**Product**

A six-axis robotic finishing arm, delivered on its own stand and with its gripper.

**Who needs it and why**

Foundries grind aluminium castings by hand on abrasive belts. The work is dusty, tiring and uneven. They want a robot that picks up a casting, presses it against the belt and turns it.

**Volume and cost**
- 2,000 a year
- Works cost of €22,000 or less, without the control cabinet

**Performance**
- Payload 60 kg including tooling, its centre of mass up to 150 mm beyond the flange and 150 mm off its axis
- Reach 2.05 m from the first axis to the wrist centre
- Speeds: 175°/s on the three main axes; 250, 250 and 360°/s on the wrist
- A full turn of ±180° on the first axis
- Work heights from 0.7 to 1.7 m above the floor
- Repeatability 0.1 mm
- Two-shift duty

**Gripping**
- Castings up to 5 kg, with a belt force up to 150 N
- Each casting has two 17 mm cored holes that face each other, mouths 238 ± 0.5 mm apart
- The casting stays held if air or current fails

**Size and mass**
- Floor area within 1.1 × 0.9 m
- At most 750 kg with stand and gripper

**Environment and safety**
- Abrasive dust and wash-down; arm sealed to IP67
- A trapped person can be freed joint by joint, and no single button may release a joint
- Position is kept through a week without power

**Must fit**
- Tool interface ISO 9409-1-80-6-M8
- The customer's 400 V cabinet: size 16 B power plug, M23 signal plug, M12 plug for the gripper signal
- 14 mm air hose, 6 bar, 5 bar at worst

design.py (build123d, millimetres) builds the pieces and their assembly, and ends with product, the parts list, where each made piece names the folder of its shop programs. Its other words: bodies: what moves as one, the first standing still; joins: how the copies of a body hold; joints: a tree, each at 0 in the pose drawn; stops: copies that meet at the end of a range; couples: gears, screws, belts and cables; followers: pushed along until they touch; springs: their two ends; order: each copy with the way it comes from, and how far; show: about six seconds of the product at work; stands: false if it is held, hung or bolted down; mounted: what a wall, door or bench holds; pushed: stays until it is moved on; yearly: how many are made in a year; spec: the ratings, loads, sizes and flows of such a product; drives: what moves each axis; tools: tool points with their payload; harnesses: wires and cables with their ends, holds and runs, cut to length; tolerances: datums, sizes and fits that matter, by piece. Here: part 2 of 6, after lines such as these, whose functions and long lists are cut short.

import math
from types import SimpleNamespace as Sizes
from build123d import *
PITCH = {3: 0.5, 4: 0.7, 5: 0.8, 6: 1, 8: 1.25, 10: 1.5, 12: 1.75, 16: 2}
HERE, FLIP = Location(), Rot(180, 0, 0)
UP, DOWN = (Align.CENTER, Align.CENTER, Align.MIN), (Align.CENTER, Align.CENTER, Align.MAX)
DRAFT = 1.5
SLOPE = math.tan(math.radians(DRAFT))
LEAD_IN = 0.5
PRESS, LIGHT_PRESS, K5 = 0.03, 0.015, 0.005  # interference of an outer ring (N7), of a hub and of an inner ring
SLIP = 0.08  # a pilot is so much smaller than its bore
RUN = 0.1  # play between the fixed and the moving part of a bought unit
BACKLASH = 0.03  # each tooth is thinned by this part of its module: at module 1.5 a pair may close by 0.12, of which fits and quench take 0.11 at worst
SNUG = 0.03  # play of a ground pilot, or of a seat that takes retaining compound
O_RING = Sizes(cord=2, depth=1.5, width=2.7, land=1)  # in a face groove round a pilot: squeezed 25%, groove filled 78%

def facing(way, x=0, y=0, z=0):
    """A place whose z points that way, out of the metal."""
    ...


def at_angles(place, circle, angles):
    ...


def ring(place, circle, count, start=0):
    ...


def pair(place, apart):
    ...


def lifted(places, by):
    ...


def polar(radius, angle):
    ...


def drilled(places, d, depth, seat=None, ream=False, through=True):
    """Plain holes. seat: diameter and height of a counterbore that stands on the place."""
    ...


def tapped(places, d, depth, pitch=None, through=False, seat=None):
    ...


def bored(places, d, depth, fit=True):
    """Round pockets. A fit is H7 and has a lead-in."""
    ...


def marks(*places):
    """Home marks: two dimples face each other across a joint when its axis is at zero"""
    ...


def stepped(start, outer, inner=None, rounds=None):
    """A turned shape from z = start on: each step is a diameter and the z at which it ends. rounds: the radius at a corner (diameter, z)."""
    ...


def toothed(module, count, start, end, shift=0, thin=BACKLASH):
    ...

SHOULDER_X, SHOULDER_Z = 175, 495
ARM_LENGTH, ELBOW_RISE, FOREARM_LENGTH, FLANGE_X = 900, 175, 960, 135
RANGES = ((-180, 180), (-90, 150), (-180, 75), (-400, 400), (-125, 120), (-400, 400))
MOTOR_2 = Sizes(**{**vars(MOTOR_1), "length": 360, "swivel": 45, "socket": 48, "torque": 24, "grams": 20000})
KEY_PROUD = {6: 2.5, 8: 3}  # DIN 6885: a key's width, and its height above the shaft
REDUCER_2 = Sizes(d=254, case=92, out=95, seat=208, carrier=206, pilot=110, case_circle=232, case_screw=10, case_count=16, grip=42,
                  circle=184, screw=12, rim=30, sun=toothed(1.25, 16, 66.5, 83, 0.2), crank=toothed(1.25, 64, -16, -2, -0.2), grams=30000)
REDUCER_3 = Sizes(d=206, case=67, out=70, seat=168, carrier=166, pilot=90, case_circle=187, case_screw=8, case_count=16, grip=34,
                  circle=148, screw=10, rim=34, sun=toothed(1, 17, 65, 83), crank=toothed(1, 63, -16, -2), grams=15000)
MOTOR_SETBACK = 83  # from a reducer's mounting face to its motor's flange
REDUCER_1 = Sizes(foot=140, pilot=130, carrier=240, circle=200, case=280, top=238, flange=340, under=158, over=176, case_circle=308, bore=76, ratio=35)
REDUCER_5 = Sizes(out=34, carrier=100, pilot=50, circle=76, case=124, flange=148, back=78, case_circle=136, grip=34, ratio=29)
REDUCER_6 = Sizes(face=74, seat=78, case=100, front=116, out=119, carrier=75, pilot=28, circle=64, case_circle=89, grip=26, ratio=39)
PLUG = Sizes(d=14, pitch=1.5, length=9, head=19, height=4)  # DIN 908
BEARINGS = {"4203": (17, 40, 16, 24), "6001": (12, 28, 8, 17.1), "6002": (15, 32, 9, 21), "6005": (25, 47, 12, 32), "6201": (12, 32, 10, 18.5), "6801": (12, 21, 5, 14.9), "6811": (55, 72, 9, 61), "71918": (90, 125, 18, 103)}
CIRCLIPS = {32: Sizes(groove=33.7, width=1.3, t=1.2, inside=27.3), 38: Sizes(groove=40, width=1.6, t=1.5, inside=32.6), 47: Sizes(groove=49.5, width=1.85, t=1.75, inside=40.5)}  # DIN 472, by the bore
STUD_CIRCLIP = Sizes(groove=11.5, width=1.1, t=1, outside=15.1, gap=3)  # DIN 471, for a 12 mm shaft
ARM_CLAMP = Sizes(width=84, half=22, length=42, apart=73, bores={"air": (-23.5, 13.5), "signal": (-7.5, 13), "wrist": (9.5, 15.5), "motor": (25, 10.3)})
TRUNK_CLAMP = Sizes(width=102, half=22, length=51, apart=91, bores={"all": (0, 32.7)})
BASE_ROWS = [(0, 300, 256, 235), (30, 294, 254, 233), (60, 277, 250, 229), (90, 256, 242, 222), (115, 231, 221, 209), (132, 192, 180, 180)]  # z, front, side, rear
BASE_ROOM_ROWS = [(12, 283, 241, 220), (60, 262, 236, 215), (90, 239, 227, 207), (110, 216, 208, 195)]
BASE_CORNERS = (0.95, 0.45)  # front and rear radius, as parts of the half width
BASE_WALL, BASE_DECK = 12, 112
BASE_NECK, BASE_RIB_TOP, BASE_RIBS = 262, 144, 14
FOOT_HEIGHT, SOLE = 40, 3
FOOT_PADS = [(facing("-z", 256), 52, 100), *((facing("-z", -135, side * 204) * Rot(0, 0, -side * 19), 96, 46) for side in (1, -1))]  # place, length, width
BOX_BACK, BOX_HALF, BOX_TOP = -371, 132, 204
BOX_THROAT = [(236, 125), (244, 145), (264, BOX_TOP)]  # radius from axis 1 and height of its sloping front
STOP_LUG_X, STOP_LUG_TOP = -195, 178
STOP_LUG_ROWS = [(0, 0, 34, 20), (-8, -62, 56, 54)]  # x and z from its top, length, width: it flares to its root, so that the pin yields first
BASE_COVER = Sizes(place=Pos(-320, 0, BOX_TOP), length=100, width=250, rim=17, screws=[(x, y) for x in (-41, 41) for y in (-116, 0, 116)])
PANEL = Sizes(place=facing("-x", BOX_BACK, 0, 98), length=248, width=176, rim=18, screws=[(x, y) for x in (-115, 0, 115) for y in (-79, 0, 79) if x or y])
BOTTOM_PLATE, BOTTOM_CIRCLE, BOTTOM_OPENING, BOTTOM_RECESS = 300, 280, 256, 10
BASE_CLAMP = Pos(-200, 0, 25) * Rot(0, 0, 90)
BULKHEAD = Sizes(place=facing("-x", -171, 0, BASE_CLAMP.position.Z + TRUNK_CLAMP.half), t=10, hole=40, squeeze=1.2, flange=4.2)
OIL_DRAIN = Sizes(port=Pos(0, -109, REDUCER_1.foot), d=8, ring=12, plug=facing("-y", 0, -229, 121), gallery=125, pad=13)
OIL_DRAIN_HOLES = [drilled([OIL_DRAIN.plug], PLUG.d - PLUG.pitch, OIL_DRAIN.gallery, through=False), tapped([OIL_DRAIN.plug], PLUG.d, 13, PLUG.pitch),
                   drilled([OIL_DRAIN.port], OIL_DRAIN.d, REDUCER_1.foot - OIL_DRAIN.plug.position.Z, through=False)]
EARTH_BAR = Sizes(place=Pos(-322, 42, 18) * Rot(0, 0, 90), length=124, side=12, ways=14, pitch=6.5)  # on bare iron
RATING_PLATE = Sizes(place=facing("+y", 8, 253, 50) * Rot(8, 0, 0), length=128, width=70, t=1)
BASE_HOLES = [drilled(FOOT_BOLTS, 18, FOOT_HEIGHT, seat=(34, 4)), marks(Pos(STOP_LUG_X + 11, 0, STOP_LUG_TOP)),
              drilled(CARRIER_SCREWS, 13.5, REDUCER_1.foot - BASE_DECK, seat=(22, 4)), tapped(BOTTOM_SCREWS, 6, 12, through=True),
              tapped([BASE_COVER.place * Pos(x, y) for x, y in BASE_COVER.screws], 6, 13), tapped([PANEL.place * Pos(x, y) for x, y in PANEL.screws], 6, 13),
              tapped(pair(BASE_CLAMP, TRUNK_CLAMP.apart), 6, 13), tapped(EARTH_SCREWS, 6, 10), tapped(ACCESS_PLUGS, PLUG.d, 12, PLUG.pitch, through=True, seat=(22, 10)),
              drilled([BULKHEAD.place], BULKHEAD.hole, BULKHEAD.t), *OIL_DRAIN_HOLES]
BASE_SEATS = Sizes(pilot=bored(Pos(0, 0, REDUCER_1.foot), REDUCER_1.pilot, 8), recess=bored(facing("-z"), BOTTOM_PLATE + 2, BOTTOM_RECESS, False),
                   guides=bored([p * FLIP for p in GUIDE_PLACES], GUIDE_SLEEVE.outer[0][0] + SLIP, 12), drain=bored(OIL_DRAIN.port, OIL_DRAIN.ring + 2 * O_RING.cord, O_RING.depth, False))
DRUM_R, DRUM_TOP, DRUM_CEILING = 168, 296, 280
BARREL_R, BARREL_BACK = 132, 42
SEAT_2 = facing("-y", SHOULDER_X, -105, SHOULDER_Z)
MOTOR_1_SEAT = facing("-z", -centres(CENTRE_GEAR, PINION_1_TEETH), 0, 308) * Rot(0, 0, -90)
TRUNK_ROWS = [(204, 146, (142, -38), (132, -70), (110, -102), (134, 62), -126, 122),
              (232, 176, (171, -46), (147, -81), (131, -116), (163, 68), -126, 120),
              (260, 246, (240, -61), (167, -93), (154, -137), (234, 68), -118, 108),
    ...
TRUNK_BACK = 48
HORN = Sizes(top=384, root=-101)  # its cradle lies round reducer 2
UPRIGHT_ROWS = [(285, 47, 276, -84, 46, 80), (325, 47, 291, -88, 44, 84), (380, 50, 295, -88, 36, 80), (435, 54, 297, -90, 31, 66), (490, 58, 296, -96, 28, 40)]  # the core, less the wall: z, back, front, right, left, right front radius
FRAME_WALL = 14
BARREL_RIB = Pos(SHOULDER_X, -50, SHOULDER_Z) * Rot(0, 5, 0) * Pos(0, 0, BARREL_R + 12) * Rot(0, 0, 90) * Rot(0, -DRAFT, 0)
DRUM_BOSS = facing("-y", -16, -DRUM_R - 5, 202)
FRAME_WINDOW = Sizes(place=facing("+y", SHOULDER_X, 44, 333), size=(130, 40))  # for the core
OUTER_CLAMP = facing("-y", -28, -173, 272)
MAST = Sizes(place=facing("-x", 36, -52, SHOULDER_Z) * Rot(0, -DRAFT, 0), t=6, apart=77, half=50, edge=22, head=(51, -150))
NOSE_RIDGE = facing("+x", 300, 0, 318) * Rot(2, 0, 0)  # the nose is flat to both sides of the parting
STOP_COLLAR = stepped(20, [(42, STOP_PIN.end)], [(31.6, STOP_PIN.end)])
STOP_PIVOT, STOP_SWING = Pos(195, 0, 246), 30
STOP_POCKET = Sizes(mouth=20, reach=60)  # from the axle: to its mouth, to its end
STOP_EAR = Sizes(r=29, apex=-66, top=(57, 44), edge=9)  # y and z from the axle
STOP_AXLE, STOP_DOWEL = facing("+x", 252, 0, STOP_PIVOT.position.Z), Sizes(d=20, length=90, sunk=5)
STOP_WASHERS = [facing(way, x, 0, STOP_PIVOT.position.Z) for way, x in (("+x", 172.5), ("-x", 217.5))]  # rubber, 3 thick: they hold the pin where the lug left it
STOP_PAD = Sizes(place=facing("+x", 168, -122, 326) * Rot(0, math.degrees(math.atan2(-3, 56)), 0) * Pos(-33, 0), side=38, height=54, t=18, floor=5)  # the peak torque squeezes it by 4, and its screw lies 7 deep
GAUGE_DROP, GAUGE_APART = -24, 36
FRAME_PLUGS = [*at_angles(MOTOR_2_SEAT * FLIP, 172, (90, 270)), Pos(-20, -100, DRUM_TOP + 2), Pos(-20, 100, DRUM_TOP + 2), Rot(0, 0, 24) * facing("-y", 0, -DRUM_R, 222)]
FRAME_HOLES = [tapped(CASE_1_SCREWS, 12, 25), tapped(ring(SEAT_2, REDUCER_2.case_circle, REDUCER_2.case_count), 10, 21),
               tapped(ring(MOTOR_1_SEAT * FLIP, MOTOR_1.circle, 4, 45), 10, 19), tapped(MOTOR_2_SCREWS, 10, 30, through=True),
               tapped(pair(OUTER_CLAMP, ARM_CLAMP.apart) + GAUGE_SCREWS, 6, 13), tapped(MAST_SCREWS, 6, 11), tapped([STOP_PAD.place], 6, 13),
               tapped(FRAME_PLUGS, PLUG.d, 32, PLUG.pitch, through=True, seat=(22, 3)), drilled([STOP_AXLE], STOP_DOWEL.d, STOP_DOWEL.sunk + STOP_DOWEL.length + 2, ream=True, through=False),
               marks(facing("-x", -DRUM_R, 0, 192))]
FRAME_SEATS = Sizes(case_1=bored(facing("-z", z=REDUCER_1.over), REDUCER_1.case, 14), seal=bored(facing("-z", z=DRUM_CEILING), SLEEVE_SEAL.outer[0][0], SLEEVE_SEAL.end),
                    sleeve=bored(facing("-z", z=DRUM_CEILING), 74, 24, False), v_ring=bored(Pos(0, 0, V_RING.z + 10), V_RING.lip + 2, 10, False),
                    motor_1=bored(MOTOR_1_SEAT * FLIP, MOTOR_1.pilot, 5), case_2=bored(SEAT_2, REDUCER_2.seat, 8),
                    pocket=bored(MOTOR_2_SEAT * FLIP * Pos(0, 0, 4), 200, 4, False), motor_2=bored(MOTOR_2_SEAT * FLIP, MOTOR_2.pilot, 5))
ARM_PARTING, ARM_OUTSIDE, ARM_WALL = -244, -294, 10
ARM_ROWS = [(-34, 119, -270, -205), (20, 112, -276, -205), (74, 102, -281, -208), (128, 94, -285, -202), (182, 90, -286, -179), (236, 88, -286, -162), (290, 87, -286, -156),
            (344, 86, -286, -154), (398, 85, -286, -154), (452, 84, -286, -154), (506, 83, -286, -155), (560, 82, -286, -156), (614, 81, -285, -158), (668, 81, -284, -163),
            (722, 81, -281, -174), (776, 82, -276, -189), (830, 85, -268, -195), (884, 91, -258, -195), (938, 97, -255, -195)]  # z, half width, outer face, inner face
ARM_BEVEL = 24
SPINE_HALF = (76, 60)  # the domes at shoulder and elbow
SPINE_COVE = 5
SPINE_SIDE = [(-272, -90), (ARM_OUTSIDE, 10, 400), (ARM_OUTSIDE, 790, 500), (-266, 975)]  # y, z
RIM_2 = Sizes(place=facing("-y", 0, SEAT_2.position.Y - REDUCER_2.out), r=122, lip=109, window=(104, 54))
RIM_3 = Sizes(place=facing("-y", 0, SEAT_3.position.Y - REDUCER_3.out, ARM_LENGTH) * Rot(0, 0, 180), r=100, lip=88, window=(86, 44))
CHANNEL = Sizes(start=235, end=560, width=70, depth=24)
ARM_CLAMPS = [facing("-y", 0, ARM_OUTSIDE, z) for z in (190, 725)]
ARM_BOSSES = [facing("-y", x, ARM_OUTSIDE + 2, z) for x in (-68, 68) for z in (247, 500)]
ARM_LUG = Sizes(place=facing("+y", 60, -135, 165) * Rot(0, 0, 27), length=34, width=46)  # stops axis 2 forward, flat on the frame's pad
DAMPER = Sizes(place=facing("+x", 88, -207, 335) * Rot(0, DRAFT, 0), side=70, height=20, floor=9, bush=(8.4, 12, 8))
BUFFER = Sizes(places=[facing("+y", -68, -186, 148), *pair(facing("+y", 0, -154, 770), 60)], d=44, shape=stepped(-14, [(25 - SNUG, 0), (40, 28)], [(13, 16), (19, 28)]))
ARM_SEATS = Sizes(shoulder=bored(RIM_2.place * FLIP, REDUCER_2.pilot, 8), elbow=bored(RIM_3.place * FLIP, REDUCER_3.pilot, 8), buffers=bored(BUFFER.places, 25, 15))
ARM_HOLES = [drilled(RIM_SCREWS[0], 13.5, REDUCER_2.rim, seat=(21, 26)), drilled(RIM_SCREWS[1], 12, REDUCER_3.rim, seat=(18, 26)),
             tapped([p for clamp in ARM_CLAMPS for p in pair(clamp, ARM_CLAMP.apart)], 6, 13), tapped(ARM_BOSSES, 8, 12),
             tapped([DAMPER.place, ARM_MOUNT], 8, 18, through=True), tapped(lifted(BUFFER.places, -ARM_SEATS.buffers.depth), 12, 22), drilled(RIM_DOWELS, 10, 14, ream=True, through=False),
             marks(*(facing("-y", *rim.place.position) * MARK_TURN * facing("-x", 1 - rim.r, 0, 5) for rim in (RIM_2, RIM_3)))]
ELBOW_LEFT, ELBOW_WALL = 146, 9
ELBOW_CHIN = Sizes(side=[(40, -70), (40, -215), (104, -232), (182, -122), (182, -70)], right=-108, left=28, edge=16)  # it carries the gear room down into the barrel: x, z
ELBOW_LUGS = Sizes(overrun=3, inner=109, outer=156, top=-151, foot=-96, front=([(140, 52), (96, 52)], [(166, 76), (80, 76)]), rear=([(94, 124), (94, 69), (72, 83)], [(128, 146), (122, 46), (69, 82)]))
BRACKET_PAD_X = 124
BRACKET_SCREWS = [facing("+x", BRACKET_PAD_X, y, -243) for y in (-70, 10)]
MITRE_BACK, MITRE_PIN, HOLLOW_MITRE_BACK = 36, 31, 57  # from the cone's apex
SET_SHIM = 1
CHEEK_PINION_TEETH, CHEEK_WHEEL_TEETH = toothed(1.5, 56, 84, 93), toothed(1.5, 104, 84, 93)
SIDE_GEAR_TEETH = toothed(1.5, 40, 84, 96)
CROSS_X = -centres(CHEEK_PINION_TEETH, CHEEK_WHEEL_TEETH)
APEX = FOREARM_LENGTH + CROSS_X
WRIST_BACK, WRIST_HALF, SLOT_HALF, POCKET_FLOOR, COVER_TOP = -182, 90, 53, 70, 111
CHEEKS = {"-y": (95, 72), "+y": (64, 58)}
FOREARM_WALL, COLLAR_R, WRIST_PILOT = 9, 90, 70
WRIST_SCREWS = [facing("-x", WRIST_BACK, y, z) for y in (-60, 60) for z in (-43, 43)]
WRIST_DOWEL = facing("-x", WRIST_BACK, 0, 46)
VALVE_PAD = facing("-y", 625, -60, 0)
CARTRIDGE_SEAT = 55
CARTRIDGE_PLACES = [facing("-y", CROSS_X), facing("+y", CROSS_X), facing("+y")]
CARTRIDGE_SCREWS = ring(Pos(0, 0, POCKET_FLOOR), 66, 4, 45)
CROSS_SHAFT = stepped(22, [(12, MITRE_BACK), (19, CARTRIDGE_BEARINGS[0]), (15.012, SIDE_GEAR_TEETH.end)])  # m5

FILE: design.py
# A screw in the shaft's end draws each gear on, and two threads in the gear take a puller
CROSS_SHAFT_HOLES = [drilled([facing("+x", 6, 0, MITRE_PIN)], 4, 12), tapped([Pos(0, 0, CROSS_SHAFT.end)], 6, 16)]
CHEEK_PINION, CHEEK_WHEEL = (stepped(t.start, [(t.tip, t.end), (46, CROSS_SHAFT.end)], [(15 - LIGHT_PRESS, CROSS_SHAFT.end)]) for t in (CHEEK_PINION_TEETH, CHEEK_WHEEL_TEETH))
SIDE_GEAR = stepped(SIDE_GEAR_TEETH.start, [(SIDE_GEAR_TEETH.tip, CROSS_SHAFT.end)], CHEEK_WHEEL.inner)
PULLER_HOLES = [tapped(ring(Pos(0, 0, SIDE_GEAR.end), 32, 2, 90), 6, SIDE_GEAR.end - SIDE_GEAR.start, through=True)]
# Each ring of the idler's bearing lies between a shoulder and a circlip
IDLER_BEARING = Sizes(start=SIDE_GEAR.start, end=SIDE_GEAR.start + BEARINGS["6201"][2])
IDLER = stepped(IDLER_BEARING.start - 4, [(40, SIDE_GEAR.start), *SIDE_GEAR.outer], [(32 - LIGHT_PRESS, IDLER_BEARING.end), (27, SIDE_GEAR.end)])
IDLER_STUD = stepped(SLOT_HALF + 1, [(12 + PRESS, POCKET_FLOOR), (18, IDLER_BEARING.start), (12 + K5, IDLER_BEARING.end + 3)])
IDLER_GROOVE = Sizes(place=facing("-z", z=IDLER_BEARING.start - CIRCLIPS[32].t), seat=IDLER.inner[0][0], clip=CIRCLIPS[32])
STUD_GROOVE = Sizes(place=facing("+z", z=IDLER_BEARING.end + STUD_CIRCLIP.t), seat=IDLER_STUD.outer[-1][0], clip=STUD_CIRCLIP)
IDLER_PLACE = facing("+y", CROSS_X / 2)
# Parallel keys, DIN 6885 A: width, length, radius of the seat's floor, places along the shaft
CROSS_KEY, LAY_KEY = Sizes(width=5, length=10, floor=4.5, at=(90,)), Sizes(width=6, length=25, floor=5.5, at=(136,))
HOLLOW_KEY = Sizes(width=4, length=10, floor=11, at=(146, APEX - 47))
KEY_ROOM = 0.3


def cover_screws(radius, half):
    """Twelve screws in the rim of a cheek."""
    inset, top = 6.5, Pos(0, 0, WRIST_HALF)
    disc = at_angles(top, 2 * (radius - inset), [side * angle for side in (1, -1) for angle in (22, 62, 104)])
    return disc + [top * Pos(x, side * y) for side in (1, -1) for x, y in ((-82, half - inset), (-136, half - inset), (WRIST_BACK + inset, half / 2))]


COVER_PLUG = Pos(-84, 0, COVER_TOP - 3)
WRIST_COVER_HOLES = {side: [drilled(lifted(cover_screws(*cheek), 7), 5.5, 7, seat=(12, 11)), tapped([COVER_PLUG], PLUG.d, 10, PLUG.pitch, through=True, seat=(22, 3))] for side, cheek in CHEEKS.items()}
CASE_5_SCREWS = ring(facing("-y", y=-POCKET_FLOOR), REDUCER_5.case_circle, 12, 15)
WRIST_FIXTURE = drilled([facing("-y") * p for p in cover_screws(*CHEEKS["-y"])[:6]], 5 - PITCH[5], WRIST_HALF - SLOT_HALF)  # these go through the cheek
WRIST_HOLES = [tapped(WRIST_SCREWS, 10, 23), drilled([WRIST_DOWEL], 6, 11, ream=True, through=False), tapped(CASE_5_SCREWS, 5, 12.5), marks(facing("+x", CHEEKS["-y"][0] + 1, -SLOT_HALF - 5)),
               tapped([place * p for place in CARTRIDGE_PLACES for p in CARTRIDGE_SCREWS], 4, 10), tapped([facing(side) * p for side, cheek in CHEEKS.items() for p in cover_screws(*cheek)], 5, 12.5),
               drilled(lifted([IDLER_PLACE], POCKET_FLOOR), 12, POCKET_FLOOR - SLOT_HALF, seat=(20, 3), ream=True), WRIST_FIXTURE]
WRIST_SEATS = Sizes(flange=bored(facing("-y", y=-POCKET_FLOOR - 3), REDUCER_5.flange + 4, 3, False), case=bored(facing("-y", y=-POCKET_FLOOR), REDUCER_5.case, 20),
                    collars=bored(lifted(CARTRIDGE_PLACES, POCKET_FLOOR + 3), 82, 3, False), cartridges=bored(lifted(CARTRIDGE_PLACES[:2], POCKET_FLOOR), CARTRIDGE_SEAT, 38),
                    pivot=bored(facing("-y", y=SLOT_HALF), CARTRIDGE_SEAT, POCKET_FLOOR + 3 - SLOT_HALF), pilot=bored(facing("-x", WRIST_BACK), WRIST_PILOT, 9))
TILT_R, TILT_SIDE, TILT_HEAD = 50, 50, 64
TILT_FACE = REDUCER_6.face - SET_SHIM
TILT_SEAL = stepped(43, [(72, TILT_SIDE)], [(55, TILT_SIDE)])
TILT_BEARING = TILT_SEAL.start - BEARINGS["6811"][2]
TILT_SCREWS = ring(facing("-y", y=-REDUCER_5.out), REDUCER_5.circle, 6, 30)
CASE_6_SCREWS = ring(facing("+x", TILT_FACE), REDUCER_6.case_circle, 8, 22.5)
TORQUE_ARM_PAD = facing("-z", 56, 0, -56)
TORQUE_ARM_APART = 16
TORQUE_ARM_SCREWS = pair(TORQUE_ARM_PAD * Rot(0, 0, 90), TORQUE_ARM_APART)
TILT_SEATS = Sizes(pilot=bored(facing("-y", y=-REDUCER_5.out), REDUCER_5.pilot, 5), relief=bored(facing("+y", y=TILT_SIDE), 65, 19, False),
                   bearing=bored(facing("+y", y=TILT_SIDE), BEARINGS["6811"][1] - LIGHT_PRESS, TILT_SIDE - TILT_BEARING), case=bored(facing("+x", TILT_FACE), REDUCER_6.seat, 4))
TILT_HOLES = [tapped(TILT_SCREWS, 8, 14), tapped(CASE_6_SCREWS, 5, 10), tapped([*TORQUE_ARM_SCREWS, facing("-z", 0, 9, -TILT_R)], 5, 9)]
# Tool flange, ISO 9409-1-80-6-M8: 50 H7 recess, 8 H7 dowel hole. Its face
FLANGE = stepped(REDUCER_6.out, [(100, FLANGE_X)], [(REDUCER_6.pilot, FLANGE_X - 6), (50, FLANGE_X)])
TOOL_CIRCLE = 80
FLANGE_SCREWS = at_angles(Pos(0, 0, REDUCER_6.out), REDUCER_6.circle, range(60, 301, 60))
FLANGE_DOWEL = Pos(19.5, 0, REDUCER_6.out)
FLANGE_HOLES = [tapped(ring(Pos(0, 0, FLANGE_X), TOOL_CIRCLE, 6, 30), 8, 16, through=True), drilled([Pos(TOOL_CIRCLE / 2, 0, FLANGE_X)], 8, 16, ream=True),
                drilled(lifted(FLANGE_SCREWS, 9), 6.6, 9, seat=(11, 7)), drilled(lifted([FLANGE_DOWEL], 10), 6, 10, ream=True), marks(facing("+x", FLANGE.outer[0][0] / 2, 0, FLANGE.start + 4))]

# ---------------------------------------------------------------- gripper: z from the flange's face, x along the beam
UNION = Sizes(rotor=94, stator=108, height=34, skirt=12, ports=[(-17, 6), (5, -19)])  # the stator's skirt keeps dust out of the flange's seam
TOOL_PLATE = Sizes(side=100, corner=24, t=24)
TOOL_TOP = UNION.height + TOOL_PLATE.t
POST = Sizes(x=28, side=25, corner=3.5, height=140, apart=13, tenon=4, play=0.1)  # each end sits in a pocket, which carries the torque
BEAM = Sizes(x=POST.x, length=210, width=54, height=46, port=67)
BEAM_UNDER = TOOL_TOP + POST.height
# Springs push the jaws out, and air draws them in with 100 N to spare at 5 bar. Two racks and a pinion keep them centred,
# so that a push along the beam meets both springs: 480 N against 150 N of belt and a 5 kg casting. Insides
CYLINDER = Sizes(bore=36, depth=92, rod=14, stroke=10, z=BEAM_UNDER + 23, mouth=38, lead_in=3, lead_angle=15)
GRIP_FORCE = 480
GRIP_CORD = 3  # O-rings of gland and piston
GLAND = stepped(-30, [(CYLINDER.bore - SLIP, -22), (31.2, -18), (CYLINDER.bore - SLIP, -4.5)], [(22, -25), (CYLINDER.rod, -7.5), (20, -4.5)])
ROD_WIPER = stepped(GLAND.inner[1][1], [(GLAND.inner[2][0], GLAND.end), (16, -3)], [(15, -4), (CYLINDER.rod - 0.4, -3)])
ROD_SEAL = Sizes(lip=1.2, squeeze=0.5, groove=3)  # a U-cup, open to the air
PISTON_LAND = CYLINDER.bore - 0.6  # only the wear ring and the O-ring touch the hard-anodised bore
PISTON_BACK, SPRING_SEAT = -62, -54
PISTON_STOP = 12  # a boss inside the spring lands on the cylinder's floor and ends the stroke
PISTON = stepped(CYLINDER.stroke - CYLINDER.depth, [(PISTON_STOP, PISTON_BACK), (27.5, SPRING_SEAT), (PISTON_LAND, -52), (33, -48), (PISTON_LAND, -46), (31, -42), (PISTON_LAND, -39), (28, GLAND.start), (CYLINDER.rod - SNUG, 11)])
WEAR_RING = (PISTON.outer[3][0], CYLINDER.bore - SLIP, PISTON.outer[3][1] - PISTON.outer[2][1])
JAW_PINION_TEETH = toothed(0.8, 14, 4.4, 10, 0.25)
JAW_PINION = stepped(JAW_PINION_TEETH.start, [(JAW_PINION_TEETH.tip, JAW_PINION_TEETH.end), (9 - SNUG, 19)])
PINION_CAP = stepped(JAW_PINION_TEETH.end + RUN, [(14 + PRESS, BEAM.width / 2)], [(9, 19.5), (0, BEAM.width / 2)])
JAW_PINION_PLACE = facing("+y", BEAM.x, 0, CYLINDER.z)
RACK = Sizes(d=5, play=0.07, at=(7, 7.5), start=-BEAM.length / 2 - 6, end=-52, pin=-58, gaps=range(-1, 6))  # in its piston's frame; a gap lies on the pinion's centre line
RACK_PIN = Pos(*RACK.at, RACK.pin) * Rot(0, 0, math.degrees(math.atan2(RACK.at[1], RACK.at[0]))) * facing("+x")
RACK_HOLES = [drilled(lifted([RACK_PIN], RACK.d / 2), 2, RACK.d)]
PISTON_HOLES = [tapped([Pos(0, 0, PISTON.end)], 6, 16), drilled(lifted([RACK_PIN], PISTON.outer[1][0] / 2 - math.hypot(*RACK.at)), 2, 11, through=False),
                drilled([facing("-z", *RACK.at, PISTON_BACK)], RACK.d, RACK.end - PISTON_BACK + 0.5, ream=True, through=False)]
GRIP_SPRING = Sizes(wire=3.2, outer=34.6, coils=4.5, free=69.5, fitted=SPRING_SEAT + CYLINDER.depth)
CYLINDER_PLACES = [Pos(BEAM.x, 0, CYLINDER.z) * Rot(0, 0, angle) * facing("+x", BEAM.length / 2) for angle in (180, 0)]
PISTON_PLACES = [CYLINDER_PLACES[0] * Rot(0, 0, 180), CYLINDER_PLACES[1]]  # one rack lies under the pinion, one over it
BEAM_PORTS = [facing("-z", BEAM.x + side * BEAM.port, 0, BEAM_UNDER) for side in (-1, 1)]
BEAM_VENTS = pair(Pos(BEAM.x, 0, BEAM_UNDER + BEAM.height), 56)
GLAND_CLIP = Pos(0, 0, GLAND.end + CIRCLIPS[CYLINDER.mouth].t)
TOOL_SCREWS = ring(Pos(0, 0, TOOL_TOP - 9), TOOL_CIRCLE, 6, 30)
POST_ENDS = [facing("-z", POST.x, 0, TOOL_TOP - POST.tenon), facing("+z", POST.x, 0, BEAM_UNDER + POST.tenon)]
POST_FOOT, POST_HEAD = (pair(place * Rot(0, 0, angle), POST.apart) for place, angle in zip(POST_ENDS, (90, 0)))
REST_SCREWS = pair(Pos(-36, 0, TOOL_TOP) * Rot(0, 0, 90), 12)
TOOL_PLATE_HOLES = [drilled(TOOL_SCREWS, 9, TOOL_PLATE.t - 9, seat=(14, 9)), drilled([Pos(*at, TOOL_TOP) for at in UNION.ports], 16, TOOL_PLATE.t), tapped(REST_SCREWS, 5, 9), drilled(lifted(POST_FOOT, 13.5), 6.6, 13.5, seat=(11, 6.5)),
                    drilled([facing("-z", TOOL_CIRCLE / 2, 0, UNION.height)], 8, TOOL_PLATE.t, ream=True)]
FITTING_HEIGHT, LONG_FITTING = 22, 66
GRIP_TIP = stepped(PISTON.end, [(20, 15), (16, 23)])  # the noses enter two cored holes of the casting, which leans on the rest
GRIP_TIP_HOLES = [drilled([Pos(0, 0, GRIP_TIP.start + 6)], 6.6, 6, seat=(11, 6))]
POST_HOLES = [tapped(POST_FOOT + POST_HEAD, 6, 18)]
BEAM_SEATS = Sizes(bores=bored(CYLINDER_PLACES, CYLINDER.bore, CYLINDER.depth, False), mouths=bored(CYLINDER_PLACES, CYLINDER.mouth, -GLAND.end),
                   clips=bored([p * GLAND_CLIP for p in CYLINDER_PLACES], CIRCLIPS[CYLINDER.mouth].groove, CIRCLIPS[CYLINDER.mouth].width, False),
                   pinion=bored(JAW_PINION_PLACE * Pos(0, 0, PINION_CAP.end), PINION_CAP.outer[0][0] - PRESS, PINION_CAP.end - JAW_PINION.start + RUN))
# Behind the circlip's groove a cone leads the O-rings in, ISO 3601-2: radius and z of its two ends
BORE_START = GLAND_CLIP.position.Z - BEAM_SEATS.clips.depth
BORE_LEAD_IN = [(CYLINDER.bore / 2 + CYLINDER.lead_in * math.tan(math.radians(CYLINDER.lead_angle)), BORE_START), (CYLINDER.bore / 2, BORE_START - CYLINDER.lead_in)]
RACK_WAYS = drilled([place * Pos(*RACK.at, -CYLINDER.depth) for place in PISTON_PLACES], RACK.d, BEAM.length - 2 * CYLINDER.depth, ream=True)
BEAM_HOLES = [drilled(lifted(POST_HEAD, 36), 6.6, 36, seat=(11, 6)), tapped(BEAM_PORTS + BEAM_VENTS, 5, 6, through=True)]

# ---------------------------------------------------------------- bent sheet: one side's line in XY, the metal to its left, from z0 to z1
SHEET_CORNER = 5
CABLE_GUARD = Sizes(line=[(-49, 8), (-49, 44), (49, 44), (49, 8)], t=3, z=(-ARM_CLAMP.length / 2, 40), holes=[drilled(pair(facing("+y", y=47), ARM_CLAMP.apart), 6.6, 3)])
GAUGE_BRACKET = Sizes(line=[(0, -16), (0, -50), (-20, -50)], t=3, z=(-31, 31), holes=[drilled([facing("+x", 3, GAUGE_DROP, side * GAUGE_APART / 2) for side in (-1, 1)], 6.6, 3)])
CABLE_TRAY = Sizes(line=[(BRACKET_PAD_X, -230), (BRACKET_PAD_X, -296), (20, -296)], t=2, z=(-190, 92),
                   holes=[drilled([Rot(-90, 0, 0) * p for p in lifted(BRACKET_SCREWS, 2)], 6.6, 2), drilled([facing("+x", BRACKET_PAD_X + 2, -282, -172)], 9, 2)])
BOX_CLAMP = Pos(240, -62, -221) * Rot(0, 0, 180)
BOX_FITTINGS = {"air": (264, 28, 20), "user": (244, 58, 16)}  # x, y, thread
BOX_EYE = Sizes(place=Pos(190, 8, -221), hole=50, shape=stepped(-6, [(56, -3), (50, 0), (56, 3)], [(42, 3)]))  # the leads of motor 3 leave here
BOX_FLAP, BOX_EDGE = 297, 82
BOX_CLIP = facing("+x", BOX_FLAP + 3, BOX_EDGE - 9, -175) * Rot(0, 0, -90)
AIR_ELBOW = facing("+x", 22, 0, 12)
CABLE_BOX = Sizes(line=[(BOX_FLAP, -116), (BOX_FLAP, -221), (BRACKET_PAD_X + 2, -221), (BRACKET_PAD_X + 2, -256)], t=3, z=(-BOX_EDGE, 88),
                  holes=[drilled([Rot(-90, 0, 0) * p for p in lifted(BRACKET_SCREWS, 5)], 6.6, 3), drilled(pair(Rot(-90, 0, 0) * BOX_CLAMP, ARM_CLAMP.apart), 6.6, 3),
                         *(drilled([facing("+y", x, -221, -y)], d + 0.4, 3) for x, y, d in BOX_FITTINGS.values()),
                         drilled([Rot(-90, 0, 0) * BOX_EYE.place], BOX_EYE.hole, 3), tapped([Rot(-90, 0, 0) * BOX_CLIP], 6, 3, through=True)])
VALVE = Sizes(place=facing("-y", 856, -120, 0), size=(104, 42, 26), apart=64, coil=76)
VALVE_BRACKET = Sizes(line=[(895, -114), (760, -114), (690, -60), (597, -60)], t=6, z=(-21, 21),
                      holes=[drilled(lifted(pair(VALVE_PAD, 36), 6), 6.6, 6), tapped(pair(VALVE.place * Pos(0, -10), VALVE.apart), 4, 6, through=True)])
VALVE_PORTS = {"in": facing("-x", -68, 2, 13), "exhaust": facing("+y", -29, 37, 13), "out": facing("+y", 4, 37, 13),
               "coil": Pos(92, 8, 13) * Rot(0, 0, 50) * facing("+y", 0, 22), "pilot": Pos(108, -12, 33) * Rot(0, 0, 58) * facing("+y", 0, 18)}
TORQUE_ARM = Sizes(tail=7, head=16, narrow=32, width=46, t=3, apart=TORQUE_ARM_APART, reach=FLANGE_X + UNION.height / 2 - TORQUE_ARM_PAD.position.X)
REST_PAD = Sizes(size=(22, 24, 14), lean=33, along=30, knee=-47)
REST_PAD_PLACE = Pos(REST_PAD.knee, 0, TOOL_TOP) * Rot(0, -REST_PAD.lean, 0) * facing("+x", 3, 0, REST_PAD.along)
REST_TIP = polar(REST_PAD.along + 11, 90 + REST_PAD.lean)
WORK_REST = Sizes(line=[(REST_PAD.knee + REST_TIP[0], TOOL_TOP + REST_TIP[1]), (REST_PAD.knee, TOOL_TOP), (-28, TOOL_TOP)], t=3, z=(-12, 12), holes=[drilled([Rot(-90, 0, 0) * p for p in lifted(REST_SCREWS, 3)], 5.5, 3)])
REST_STUD = Sizes(flats=9, hexagon=20, head=11, height=27, thread=10)  # it holds the rest down, and the casting's rim stands on its crowned head


# ---------------------------------------------------------------- sketches and features that pieces share
def outline(points):
    """A polygon; a third number rounds that corner."""
    area = sum(a[0] * b[1] - a[1] * b[0] for a, b in zip(points, [*points[1:], points[0]]))
    with BuildSketch() as sketch:
        Polygon(*[p[:2] for p in (points if area > 0 else points[::-1])], align=None)
        for x, y, radius in (p for p in points if len(p) > 2 and p[2]):
            fillet(sketch.vertices().sort_by_distance((x, y, 0))[0], radius)
    return sketch.sketch.face()


def inset_points(points, by, least=3):
    """The corners of an anticlockwise outline, moved inward."""
    corners, moved = [Vector(p[:2]) for p in points], []
    for k, (corner, (*_, radius)) in enumerate(zip(corners, points)):
        before, after = ((b - a).normalized().rotate(Axis.Z, 90) for a, b in ((corners[k - 1], corner), (corner, corners[(k + 1) % len(corners)])))
        at = corner + (before + after) * (by / (1 + before.dot(after)))
        moved.append((round(at.X, 2), round(at.Y, 2), radius and max(radius - by, least)))
    return moved


def between(a, b, part):
    return tuple(u + (v - u) * part for u, v in zip(a, b))


def fair_curve(points):
    """A smooth curve from the first point to the last that leans on the others."""
    spans = len(points) - 3
    return BSpline(points, [0, 0, 0, *range(spans + 1), spans, spans, spans], 3)


def oblong_points(length, width, radius=0):
    return [(x * length / 2, y * width / 2, radius) for x, y in ((1, 1), (-1, 1), (-1, -1), (1, -1))]


def oblong(length, width, radius=0):
    return outline(oblong_points(length, width, radius))


def octagon(side, corner):
    a, b = side / 2, side / 2 - corner
    return outline([(a, b), (b, a), (-b, a), (-a, b), (-a, -b), (-b, -a), (b, -a), (a, -b)])


def pear(big, small, apart):
    """Two circles and their tangents; the small one lies at x = -apart."""
    angle = 90 + math.degrees(math.asin((big - small) / apart))
    (ax, ay), (bx, by) = polar(big, angle), polar(small, angle)
    with BuildSketch() as sketch:
        with BuildLine():
            ThreePointArc((ax, -ay), (big, 0), (ax, ay))
            Line((ax, ay), (bx - apart, by))
            ThreePointArc((bx - apart, by), (-apart - small, 0), (bx - apart, -by))
            Line((bx - apart, -by), (ax, -ay))
        make_face()
    return sketch.sketch.face()


def spin(points, place=HERE, mode=Mode.ADD):
    """Revolves an outline of (radius, z) about the place's z."""
    revolve(place * (Plane.XZ * outline(points)), Axis.Z.located(place), mode=mode)


def rod(d, start, end, places=(HERE,), mode=Mode.ADD):
    with Locations(*lifted(places, min(start, end))):
        Cylinder(d / 2, abs(end - start), align=UP, mode=mode)


def bore(d, start, end, places=(HERE,)):
    rod(d, start, end, places, Mode.SUBTRACT)


def cut_round(sections):
    """Cuts each line of (radius, z), revolved, at all of its places."""
    cutters = []
    for line, places in sections:
        with BuildPart(mode=Mode.PRIVATE) as cutter:
            spin([(0, line[0][1]), *line, (0, line[-1][1])])
        cutters += [place * cutter.part for place in places]
    if cutters:
        add(cutters, mode=Mode.SUBTRACT)


def seat_line(seat):
    r = seat.d / 2
    return [(r, -seat.depth), *([(r, -LEAD_IN), (r + LEAD_IN, 0)] if seat.fit else [(r, 0)])]


def cut_seats(seats):
    cut_round([(seat_line(seat), seat.places) for seat in vars(seats).values()])


def cut_groove(pilot, place):
    """An O-ring's groove in the face round a pilot."""
    r = pilot / 2 + O_RING.land
    spin([(r, 0), (r + O_RING.width, 0), (r + O_RING.width, -O_RING.depth), (r, -O_RING.depth)], place, Mode.SUBTRACT)


def boss(d, depth, places, mode=Mode.ADD, draft=3):
    """A cast boss whose top is the place."""
    with Locations(*places):
        Cone(d / 2 + depth * math.tan(math.radians(draft)), d / 2, depth, align=DOWN, mode=mode)


def pad(length, width, radius, depth, place, mode=Mode.ADD, draft=3):
    """A cast pad whose top is the place."""
    grow = depth * math.tan(math.radians(draft))
    loft([place * oblong(length, width, radius), place * Pos(0, 0, -depth) * oblong(length + 2 * grow, width + 2 * grow, radius + grow)], ruled=True, mode=mode)


def side_pad(length, width, depth, place, toward=1):
    """A pad on a wall that lies along the pull: it widens toward the parting, which lies along its x."""
    x, y, grow = toward * length / 2, width / 2, 2 * SLOPE * length
    loft([place * Pos(0, 0, z) * outline([(-x, -y, 6), (x, -y - grow), (x, y + grow), (-x, y, 6)]) for z in (0, -depth)], ruled=True)


def hole_line(holes):
    r, floor = holes.d / 2, -holes.depth
    drill = [(r - holes.pitch / 2, floor - 2 * holes.pitch), (r - holes.pitch / 2, floor)] if holes.pitch and not holes.through else []
    seat = [(holes.seat[0] / 2, z) for z in (0, holes.seat[1])] if holes.seat else []
    return [*drill, (r, floor), (r, 0), *seat]


def cut_holes(sets):
    cut_round([(hole_line(holes), holes.places) for holes in sets])


def contour(shape, inside=False):
    """The line of (radius, z) along a turned shape's outside or bore, with a lead-in on each free edge."""
    steps, out = (shape.inner, -1) if inside else (shape.outer, 1)
    points, start = [], shape.start
    for k, (d, end) in enumerate(steps):
        drops = [out * (d - steps[j][0]) / 2 if 0 <= j < len(steps) else math.inf for j in (k - 1, k + 1)]
        first, last = (d > 0 and drop > LEAD_IN and end - start > 2 * LEAD_IN and (d, z) not in shape.rounds for drop, z in zip(drops, (start, end)))
        points += [(d / 2 - out * LEAD_IN, start), (d / 2, start + LEAD_IN)] if first else [(d / 2, start)]
        points += [(d / 2, end - LEAD_IN), (d / 2 - out * LEAD_IN, end)] if last else [(d / 2, end)]
        start = end
    return points


def turn(shape):
    hollow = contour(shape, inside=True)
    spin([(r, z, shape.rounds.get((2 * r, z), 0)) for r, z in contour(shape) + hollow[::-1]])


def cut_clip_groove(groove):
    """A circlip's groove; its place is the outer flank."""
    seat, floor, width = groove.seat / 2, groove.clip.groove / 2, groove.clip.width
    spin([(seat, 0), (floor, 0), (floor, -width), (seat, -width)], groove.place, Mode.SUBTRACT)


def half_tooth(module, count, radius, shift=0, thin=BACKLASH):
    """Half the angle that a 20 degree involute tooth spans at a radius."""
    pressure = math.radians(20)
    there = math.acos(min(1, module * count / 2 * math.cos(pressure) / radius))
    thick = math.pi / 2 + 2 * shift * math.tan(pressure) - thin
    return math.degrees(thick / count + math.tan(pressure) - pressure - math.tan(there) + there)


def cut_teeth(teeth):
    """Cuts the gaps of a spur gear into its blank; a tooth lies on +x."""
    m, tip = teeth.module, teeth.tip / 2
    root, base = tip - 2.25 * m, m * teeth.count / 2 * math.cos(math.radians(20))
    radii = [max(root, base), (max(root, base) + tip) / 2, tip + 0.05 * m]
    angles = [half_tooth(m, teeth.count, r, teeth.shift, teeth.thin) for r in radii]
    with BuildLine(mode=Mode.PRIVATE) as tooth:
        for side in (1, -1):
            ThreePointArc(*[polar(r, side * a) for r, a in zip(radii, angles)])
            if base > root:
                Line(polar(root, side * angles[0]), polar(base, side * angles[0]))
        Line(polar(radii[2], angles[2]), polar(radii[2], -angles[2]))
        Line(polar(root, angles[0]), polar(root, 360 / teeth.count - angles[0]))
    gear = Wire([place * edge for place in ring(HERE, 0, teeth.count) for edge in tooth.edges()])
    extrude(Pos(0, 0, teeth.start) * Face(Wire.make_circle(tip + m), [gear]), teeth.end - teeth.start, dir=(0, 0, 1), mode=Mode.SUBTRACT)


def cut_keyway(shape, width, reach):
    with Locations((reach / 2, 0, shape.start)):
        Box(reach, width, shape.end - shape.start, align=UP, mode=Mode.SUBTRACT)


def cut_key_seats(key):
    with BuildSketch(*[Plane(facing("+x", key.floor, 0, z)) for z in key.at]) as seats:
        SlotOverall(key.length, key.width, rotation=90)
    extrude(seats.sketch, key.width, mode=Mode.SUBTRACT)


def key_reach(key):
    return key.floor + key.width + KEY_ROOM


def motor_key_reach(motor):
    return motor.shaft / 2 + KEY_PROUD[motor.key] + KEY_ROOM


# ---------------------------------------------------------------- castings
def base_section(z, front, side, rear):
    nose, tail = (side * part for part in BASE_CORNERS)
    return Pos(0, 0, z) * outline([(front, side, nose), (-rear, side, tail), (-rear, -side, tail), (front, -side, nose)])


def foot_pockets(wall=0):
    """Cuts the three pockets of the foot bolts, or with wall the metal round them."""
    floor = 0 if wall else FOOT_HEIGHT + 2
    for x, y, length, width in ((285, 0, 110, 104), (-139, 232, 96, 116), (-139, -232, 96, 116)):
        pad(length + 2 * wall, width + 2 * wall, 14 + wall, 140 - floor, facing("-z", x, y, floor), Mode.SUBTRACT, draft=6 if wall else 9)


def base_body():
    with BuildPart() as box:
        pad(260, 2 * (BOX_HALF - SLOPE * BOX_TOP), 10, BOX_TOP, Pos(-280, 0, BOX_TOP), draft=DRAFT)
        split(bisect_by=Plane.YZ.offset(BOX_BACK))
        spin([(0, BOX_THROAT[0][1]), *BOX_THROAT, (0, BOX_TOP)], mode=Mode.SUBTRACT)
    with BuildPart() as body:
        loft([base_section(*row) for row in BASE_ROWS])
        add(box.part)
        foot_pockets()
        boss(BASE_NECK, 12, [Pos(0, 0, REDUCER_1.foot)], draft=20)
        with BuildPart():
            for place in ring(Pos(0, 0, BASE_RIB_TOP), 308, BASE_RIBS, 180 / BASE_RIBS):
                pad(26, 28, 5, 16, place, draft=8)
        loft([Pos(STOP_LUG_X + x, 0, STOP_LUG_TOP + z) * oblong(length, width, 5) for x, z, length, width in STOP_LUG_ROWS], ruled=True)
        pad(2 * OIL_DRAIN.pad + 6, 76, 5, 44, Pos(OIL_DRAIN.plug.position) * Pos(0, 36, OIL_DRAIN.pad + 1))
        pad(RATING_PLATE.length + 4, RATING_PLATE.width + 4, 4, 14, RATING_PLATE.place, draft=12)
        extrude(RATING_PLATE.place * outline([(-66, 0), (66, 0), (72, 60), (-72, 60)]), -14)
        split(bisect_by=Plane.XY.offset(SOLE))
        for place, length, width in FOOT_PADS:
            pad(length, width, 20, SOLE, place, draft=10)
    return body.part


def base_room():
    """The cored inside, with its four openings."""
    with BuildPart() as box:
        with BuildSketch(Plane.XZ):
            add(outline([(-150, BASE_WALL), (BOX_BACK + 20, BASE_WALL, 6), (BOX_BACK + 20, BOX_TOP - 20, 6), (-150, BOX_TOP - 20)]))
        extrude(amount=BOX_HALF - 16, both=True)
        spin([(0, BASE_DECK - 2), (244, BASE_DECK - 2), (282, BOX_TOP), (0, BOX_TOP)], Pos(), Mode.SUBTRACT)  # the wall under the sloping front
    with BuildPart() as room:
        loft([base_section(*row) for row in BASE_ROOM_ROWS], ruled=True)
        foot_pockets(BASE_WALL)
        add(box.part)
        extrude(BULKHEAD.place * oblong(500, 200), -BULKHEAD.t, mode=Mode.SUBTRACT)
        boss(BOTTOM_PLATE + 14, 12, [Pos(0, 0, BOTTOM_RECESS + 12)], Mode.SUBTRACT, draft=30)
        pad(TRUNK_CLAMP.width + 6, TRUNK_CLAMP.length + 4, 5, 15, BASE_CLAMP, Mode.SUBTRACT)
        pad(EARTH_BAR.length + 4, EARTH_BAR.side + 4, 5, 8, EARTH_BAR.place, Mode.SUBTRACT)
        rod(BOTTOM_OPENING, -8, 30)
        rod(REDUCER_1.pilot - 6, 100, REDUCER_1.foot + 8)
        for lid in (BASE_COVER, PANEL):
            extrude(lid.place * Pos(0, 0, 8) * oblong(lid.length - 2 * lid.rim, lid.width - 2 * lid.rim, 10), -34)
    return room.part

def make_base():
    with BuildPart() as base:
        add(base_body())
        add(base_room(), mode=Mode.SUBTRACT)
        extrude(OIL_DRAIN.plug * Pos(0, 10) * oblong(60, 2 * OIL_DRAIN.pad + 18), 10, mode=Mode.SUBTRACT)
        spin([(0, 0), (OIL_DRAIN_HOLES[0].d / 2, 0), (0, -3.8)], OIL_DRAIN.plug * Pos(0, 0, -OIL_DRAIN.gallery), Mode.SUBTRACT)  # the drill's point
        cut_seats(BASE_SEATS)
        cut_holes(BASE_HOLES)
    return base.part


def upright_section(z, back, front, right, left, radius, wall=0):
    back, front, right, left = back + wall, front - wall, right + wall, left - wall
    return Pos(0, 0, z) * outline([(front, 0), (front - SLOPE * left, left, 22 - wall), (back + SLOPE * left, left, 22 - wall), (back, 0),
                                   (back - SLOPE * right, right, 24 - wall), (front + SLOPE * right, right, radius - wall)])


def keel(x0, x1, z0, z1, radius, right, left, mode=Mode.ADD):
    """A block with draft to both sides of the parting y = 0."""
    sections = [facing("-y", (x0 + x1) / 2, y, (z0 + z1) / 2) * oblong(x1 - x0 - 2 * SLOPE * abs(y), z1 - z0 - 2 * SLOPE * abs(y), radius) for y in (right, 0, left)]
    loft(sections, ruled=True, mode=mode)


def barrel(radius, seat_place, back, edge, mode=Mode.ADD):
    """A reducer's barrel, from its seat to y = back, with draft from y = 0."""
    y = seat_place.position.Y
    spin([(0, 0), (radius + SLOPE * y, 0), (radius, y), (radius - SLOPE * back, y - back, edge), (0, y - back)], seat_place, mode)


def trunk_section(z, front, nose, valley, horn, corner, right, left):
    heel, left_heel = (TRUNK_BACK - 2 * SLOPE * right, right), (TRUNK_BACK + 2 * SLOPE * left, left)
    tip, back = (front, 0), (TRUNK_BACK, 0)
    with BuildSketch() as section:
        with BuildLine():
            fair_curve([tip, between(tip, nose, 0.55), nose, between(nose, valley, 0.5), valley, between(valley, horn, 0.7), horn,
                        between(horn, heel, 0.12), between(horn, heel, 0.88), heel, between(heel, back, 0.12), back])
            fair_curve([back, between(back, left_heel, 0.6), left_heel, between(left_heel, corner, 0.15), between(left_heel, corner, 0.8), corner, between(corner, tip, 0.6), tip])
        make_face()
    return Pos(0, 0, z) * section.sketch.face()


def frame_trunk():
    """The drum, and the skin that rises out of it."""
    with BuildPart() as trunk:
        spin([(0, REDUCER_1.over), (DRUM_R - 4, REDUCER_1.over), (DRUM_R, REDUCER_1.over + 8), (DRUM_R, DRUM_TOP - 9, 12), (0, DRUM_TOP + 1)], Rot(0, 0, 130))
        loft([trunk_section(*row) for row in TRUNK_ROWS])
        root = facing("-y", SHOULDER_X, HORN.root, SHOULDER_Z)
        spin([(0, 0), (BARREL_R - 0.5, 0), (BARREL_R + 2, 90), (0, 90)], root, Mode.SUBTRACT)
        extrude(Plane.YZ * outline([(HORN.root, HORN.top + 2), (-200, HORN.top - 1), (-200, 520), (HORN.root, 520)]), 320, mode=Mode.SUBTRACT)
        extrude(NOSE_RIDGE * (Plane.XZ * outline([(0, 0), (120, -120 * SLOPE), (120, 20), (-120, 20), (-120, -120 * SLOPE)])), 200, both=True, mode=Mode.SUBTRACT)
        extrude(STOP_PAD.place * outline([(STOP_PAD.side / 2 + 5, side * (STOP_PAD.height / 2 + 1), 9) for side in (-1, 1)] + [(-50, side * (STOP_PAD.height / 2 + 3)) for side in (1, -1)]), 40, mode=Mode.SUBTRACT)
    return trunk.part


def stop_ear():
    """It hangs from the chin, and carries the stop pin's axle."""
    y, z = STOP_EAR.top
    with BuildPart() as ear:
        extrude(STOP_AXLE * outline([(0, STOP_EAR.apex, STOP_EAR.r), (y, z), (-y, z)]), STOP_PIVOT.position.X - STOP_AXLE.position.X)
        fillet(ear.faces().sort_by(Axis.X)[-1].edges().sort_by(Axis.Z)[:-1], STOP_EAR.edge)
    return ear.part


def frame_body():
    with BuildPart() as body:
        add(frame_trunk())
        add(stop_ear())
        gap, mouth = STOP_WASHERS[1].position.X - STOP_WASHERS[0].position.X, STOP_PIVOT * Pos(0, 1, STOP_POCKET.mouth - 40)
        loft([mouth * facing("-y", y=y) * oblong(gap + 2 * SLOPE * abs(y), 80 + 2 * SLOPE * abs(y), 6) for y in (-110, 0, 110)], ruled=True, mode=Mode.SUBTRACT)  # the stop pin swings here
        barrel(BARREL_R, SEAT_2 * Rot(0, 0, 130), BARREL_BACK, 20)
        x, z = MOTOR_1_SEAT.position.X, MOTOR_1_SEAT.position.Z
        keel(x - 76, x + 76, 224, z + 5, 6, -74, 74)  # motor 1's pad
        side_pad(104, 22, 20, BARREL_RIB)
        boss(30, 12, [DRUM_BOSS], draft=30)
        pad(ARM_CLAMP.width + 8, 44, 12, -OUTER_CLAMP.position.Y, OUTER_CLAMP * Pos(0, -2), draft=DRAFT)
        pad(64, 84, 6, 12, facing("+y", 0, DRUM_R + 0.5, 232), draft=12)  # it lies on this while the barrel is bored
        side_pad(104, 48, 16, MAST.place)
        for place in FRAME_PLUGS[2:4]:
            side_pad(116, 26, 14, Pos(place.position.X, math.copysign(58, place.position.Y), DRUM_TOP + 4.5) * Rot(0, 0, -math.copysign(90, place.position.Y)) * Rot(0, -DRAFT, 0))
    return body.part


def drive_room(unit, motor, place, pocket, back):
    """The oil room behind a reducer, the motor's cored pilot and its pocket."""
    oil, wall, stock = unit.seat / 2 - 6, -MOTOR_SETBACK + 30, 3
    spin([(0, 8), (oil, 8), (oil, wall, 10), (motor.pilot / 2 - stock, wall), (motor.pilot / 2 - stock, -MOTOR_SETBACK - stock),
          (pocket, -MOTOR_SETBACK - stock), (pocket + 3, place.position.Y - back - 1), (0, place.position.Y - back - 1)], place)


def stop_pocket():
    """The cored pocket in which the stop pin's head swings; it opens into the upright."""
    back, front = (place.position.X for place in STOP_WASHERS)
    r, (cos, sin) = STOP_COLLAR.outer[0][0] / 2, polar(1, STOP_SWING)
    side = [((r + z * sin) / cos, z) for z in (STOP_POCKET.mouth - 4, STOP_POCKET.reach * cos - r * sin)] + [(24, STOP_POCKET.reach + 6)]
    extrude(facing("+x", back, 0, STOP_PIVOT.position.Z) * outline(side + [(-y, z) for y, z in side[::-1]]), front - back)


def frame_room():
    with BuildPart() as upright:
        loft([upright_section(*row, FRAME_WALL) for row in UPRIGHT_ROWS])
        split(bisect_by=Plane.XY.offset(DRUM_TOP + 10))
        bore(2 * BARREL_R - 14, -200, 50, [SEAT_2])
        extrude(FRAME_WINDOW.place * Pos(0, 0, 26) * oblong(*FRAME_WINDOW.size, 16), -70)
    with BuildPart() as room:
        r = REDUCER_1.case / 2
        spin([(0, REDUCER_1.over - 8), (r - 3, REDUCER_1.over - 8), (r - 3, REDUCER_1.over + 10), (r + 3, REDUCER_1.over + 14), (r + 3, 250, 8), (128, DRUM_CEILING, 10), (34, DRUM_CEILING), (34, 304), (0, 304)])
        rod(72, -12, 68, [MOTOR_1_SEAT])
        drive_room(REDUCER_2, MOTOR_2, SEAT_2, 103, BARREL_BACK + 8)
        add(upright.part)
        stop_pocket()
    return room.part


def make_frame():
    with BuildPart() as frame:
        add(frame_body())
        add(frame_room(), mode=Mode.SUBTRACT)
        extrude(MOTOR_1_SEAT * oblong(170, 170), -10, mode=Mode.SUBTRACT)
        cut_seats(FRAME_SEATS)
        cut_holes(FRAME_HOLES)
    return frame.part


def arm_section(z, half, outer, inner, wall=0):
    half, outer, inner = half - wall, outer + wall, inner - wall
    bevel, edge = min(ARM_BEVEL, 0.6 * (ARM_PARTING - outer)), 3 if wall else 6
    a, b = half - SLOPE * (ARM_PARTING - outer - bevel), half - SLOPE * (inner - ARM_PARTING)
    side = [(a - 1.2 * bevel, outer, edge), (a, outer + bevel, edge), (half, ARM_PARTING, 0), (b, inner, 20 - wall)]
    return Pos(0, 0, z) * outline(side + [(-x, y, r) for x, y, r in side[::-1]])


def arm_spine(wall=0):
    """The raised back that runs into both bolt circles as a dome."""
    along = facing("-y") * Rot(0, 0, -90)
    with BuildPart() as spine:
        loft([along * Pos(0, 0, y) * pear(SPINE_HALF[0] - wall - less, SPINE_HALF[1] - wall - less, ARM_LENGTH) for y, less in ((218 + wall, 0), (300, 9))], ruled=True)
        side = [(y + wall, *rest) for y, *rest in SPINE_SIDE]
        extrude(Plane.YZ * outline([*side, (-200, side[-1][1]), (-200, side[0][1])]), 100, both=True, mode=Mode.INTERSECT)
        fillet([edge for edge in spine.edges() if edge.bounding_box().max.Y < -250 and not (edge.geom_type == GeomType.LINE and abs(edge.center().X) < 1)], 6)
    return spine.part


def cut_channel(wall=0):
    floor = facing("+y", 0, ARM_OUTSIDE + CHANNEL.depth + wall, (CHANNEL.start + CHANNEL.end) / 2)
    width, length = CHANNEL.width + 2 * wall, CHANNEL.end - CHANNEL.start + 2 * wall
    loft([floor * oblong(width - 10, length - 90, 12), floor * Pos(0, 0, -CHANNEL.depth - wall - 1) * oblong(width, length, 16)], ruled=True, mode=Mode.SUBTRACT)


def arm_body():
    with BuildPart() as beam:
        loft([arm_section(*row) for row in ARM_ROWS])
        extrude(Plane.YZ * outline([(-300, 42), (-215, 30), (-140, 30), (-140, 874), (-215, 874), (-300, 864)]), 130, both=True, mode=Mode.INTERSECT)
    with BuildPart() as body:
        add(beam.part)
        add(arm_spine())
        fillet([edge for edge in body.edges(Select.NEW) if edge.geom_type != GeomType.LINE], SPINE_COVE)
        for rim, unit in ((RIM_2, REDUCER_2), (RIM_3, REDUCER_3)):
            parting = rim.place.position.Y - ARM_PARTING
            spin([(0, 0), (rim.r - SLOPE * parting, 0), (rim.r, parting), (rim.r - 1, parting + 8, 4), (rim.lip + 2, parting + 8, 3), (rim.lip, unit.rim + 2, 3), (0, unit.rim + 2)], rim.place)
        cut_channel()
        with BuildPart():
            boss(22, 40, ARM_BOSSES)
            boss(BUFFER.d, 50, BUFFER.places[:1])
            rear, front = (place.position for place in BUFFER.places[1:])
            pad(front.X - rear.X + BUFFER.d, BUFFER.d, 20, 50, facing("+y", *(rear + front) / 2))
            pad(ARM_LUG.length, ARM_LUG.width, 5, 80, ARM_LUG.place)
            side_pad(74, 74, 14, DAMPER.place, toward=-1)
    return body.part


def arm_room():
    with BuildPart() as room:
        loft([arm_section(*row, ARM_WALL) for row in ARM_ROWS[:-1]])
        extrude(Plane.YZ * outline([(-300, 54), (-140, 54), (-140, 850), (-300, 850)]), 130, both=True, mode=Mode.INTERSECT)
        add(arm_spine(ARM_WALL))
        cut_channel(ARM_WALL)
        for clamp in ARM_CLAMPS:
            pad(90, 22, 8, 22, clamp * Pos(0, 0, -22) * FLIP, Mode.SUBTRACT)
        boss(36, 46, [p * FLIP for p in lifted(BUFFER.places, -46)], Mode.SUBTRACT)
        for rim, unit in ((RIM_2, REDUCER_2), (RIM_3, REDUCER_3)):
            bore(2 * rim.lip, -60, unit.rim + 2, [rim.place])
            rod(unit.pilot - 6, -8, unit.rim + 10, [rim.place])
            with BuildSketch(Plane(rim.place * Pos(0, unit.circle / 2 - 6, unit.rim + 14))):
                Ellipse(rim.window[0] / 2, rim.window[1] / 2)
            extrude(amount=62)
    return room.part


def make_lower_arm():
    with BuildPart() as arm:
        add(arm_body())
        add(arm_room(), mode=Mode.SUBTRACT)
        cut_seats(ARM_SEATS)
        cut_holes(ARM_HOLES)
    return arm.part


def elbow_points(row, inset=0):
    """The housing's outline: a crowned right side that turns over a bevel into the roof."""
    _, right, top, floor = row
    return inset_points([(0, top, 0), (-86, top - 3, 30), (right + 7, top - 40, 56), (right - 2, 8, 500), (right + 2, floor + 3, 42), (0, floor, 0),
                         (ELBOW_LEFT, floor + 4, 44), (ELBOW_LEFT, top - 4, 34)], inset)


def elbow_section(row, inset=0, shift=0):
    return facing("+x", row[0] + shift) * outline(elbow_points(row, inset))


def elbow_chin(wall=0):
    points = [(*p, 0) for p in ELBOW_CHIN.side]
    with BuildPart() as chin:
        loft([facing("-y", y=y) * outline(inset_points(points, wall + SLOPE * abs(y))) for y in (ELBOW_CHIN.right + 2 * wall, 0, ELBOW_CHIN.left - 1.5 * wall)], ruled=True)
        if not wall:
            ends = chin.faces().sort_by(Axis.Y)
            fillet([*ends[0].edges(), *ends[-1].edges()], ELBOW_CHIN.edge)
    return chin.part


def elbow_lugs():
    """Each lug spreads into the side wall behind its working face."""
    for buffer, limit, side, rows in zip(BUFFER.places[:0:-1], RANGES[2][::-1], (1, -1), (ELBOW_LUGS.front, ELBOW_LUGS.rear)):
        x, z = buffer.position.X, buffer.position.Z - ARM_LENGTH
        angle = limit + side * ELBOW_LUGS.overrun + math.degrees(math.atan2(z, x) + side * math.asin(BUFFER.shape.outer[1][0] / 2 / math.hypot(x, z)))
        loft([facing("-y", 0, y, -ELBOW_RISE) * outline([*((*polar(r, angle - side * draft), 4) for r in (ELBOW_LUGS.inner, ELBOW_LUGS.outer + 2 * draft)), (*heel, radius), *((*p, 4) for p in corners)])
              for y, draft, radius, (heel, *corners) in zip((ELBOW_LUGS.top, ELBOW_LUGS.foot), (0, 1), (10, 20), rows)], ruled=True)
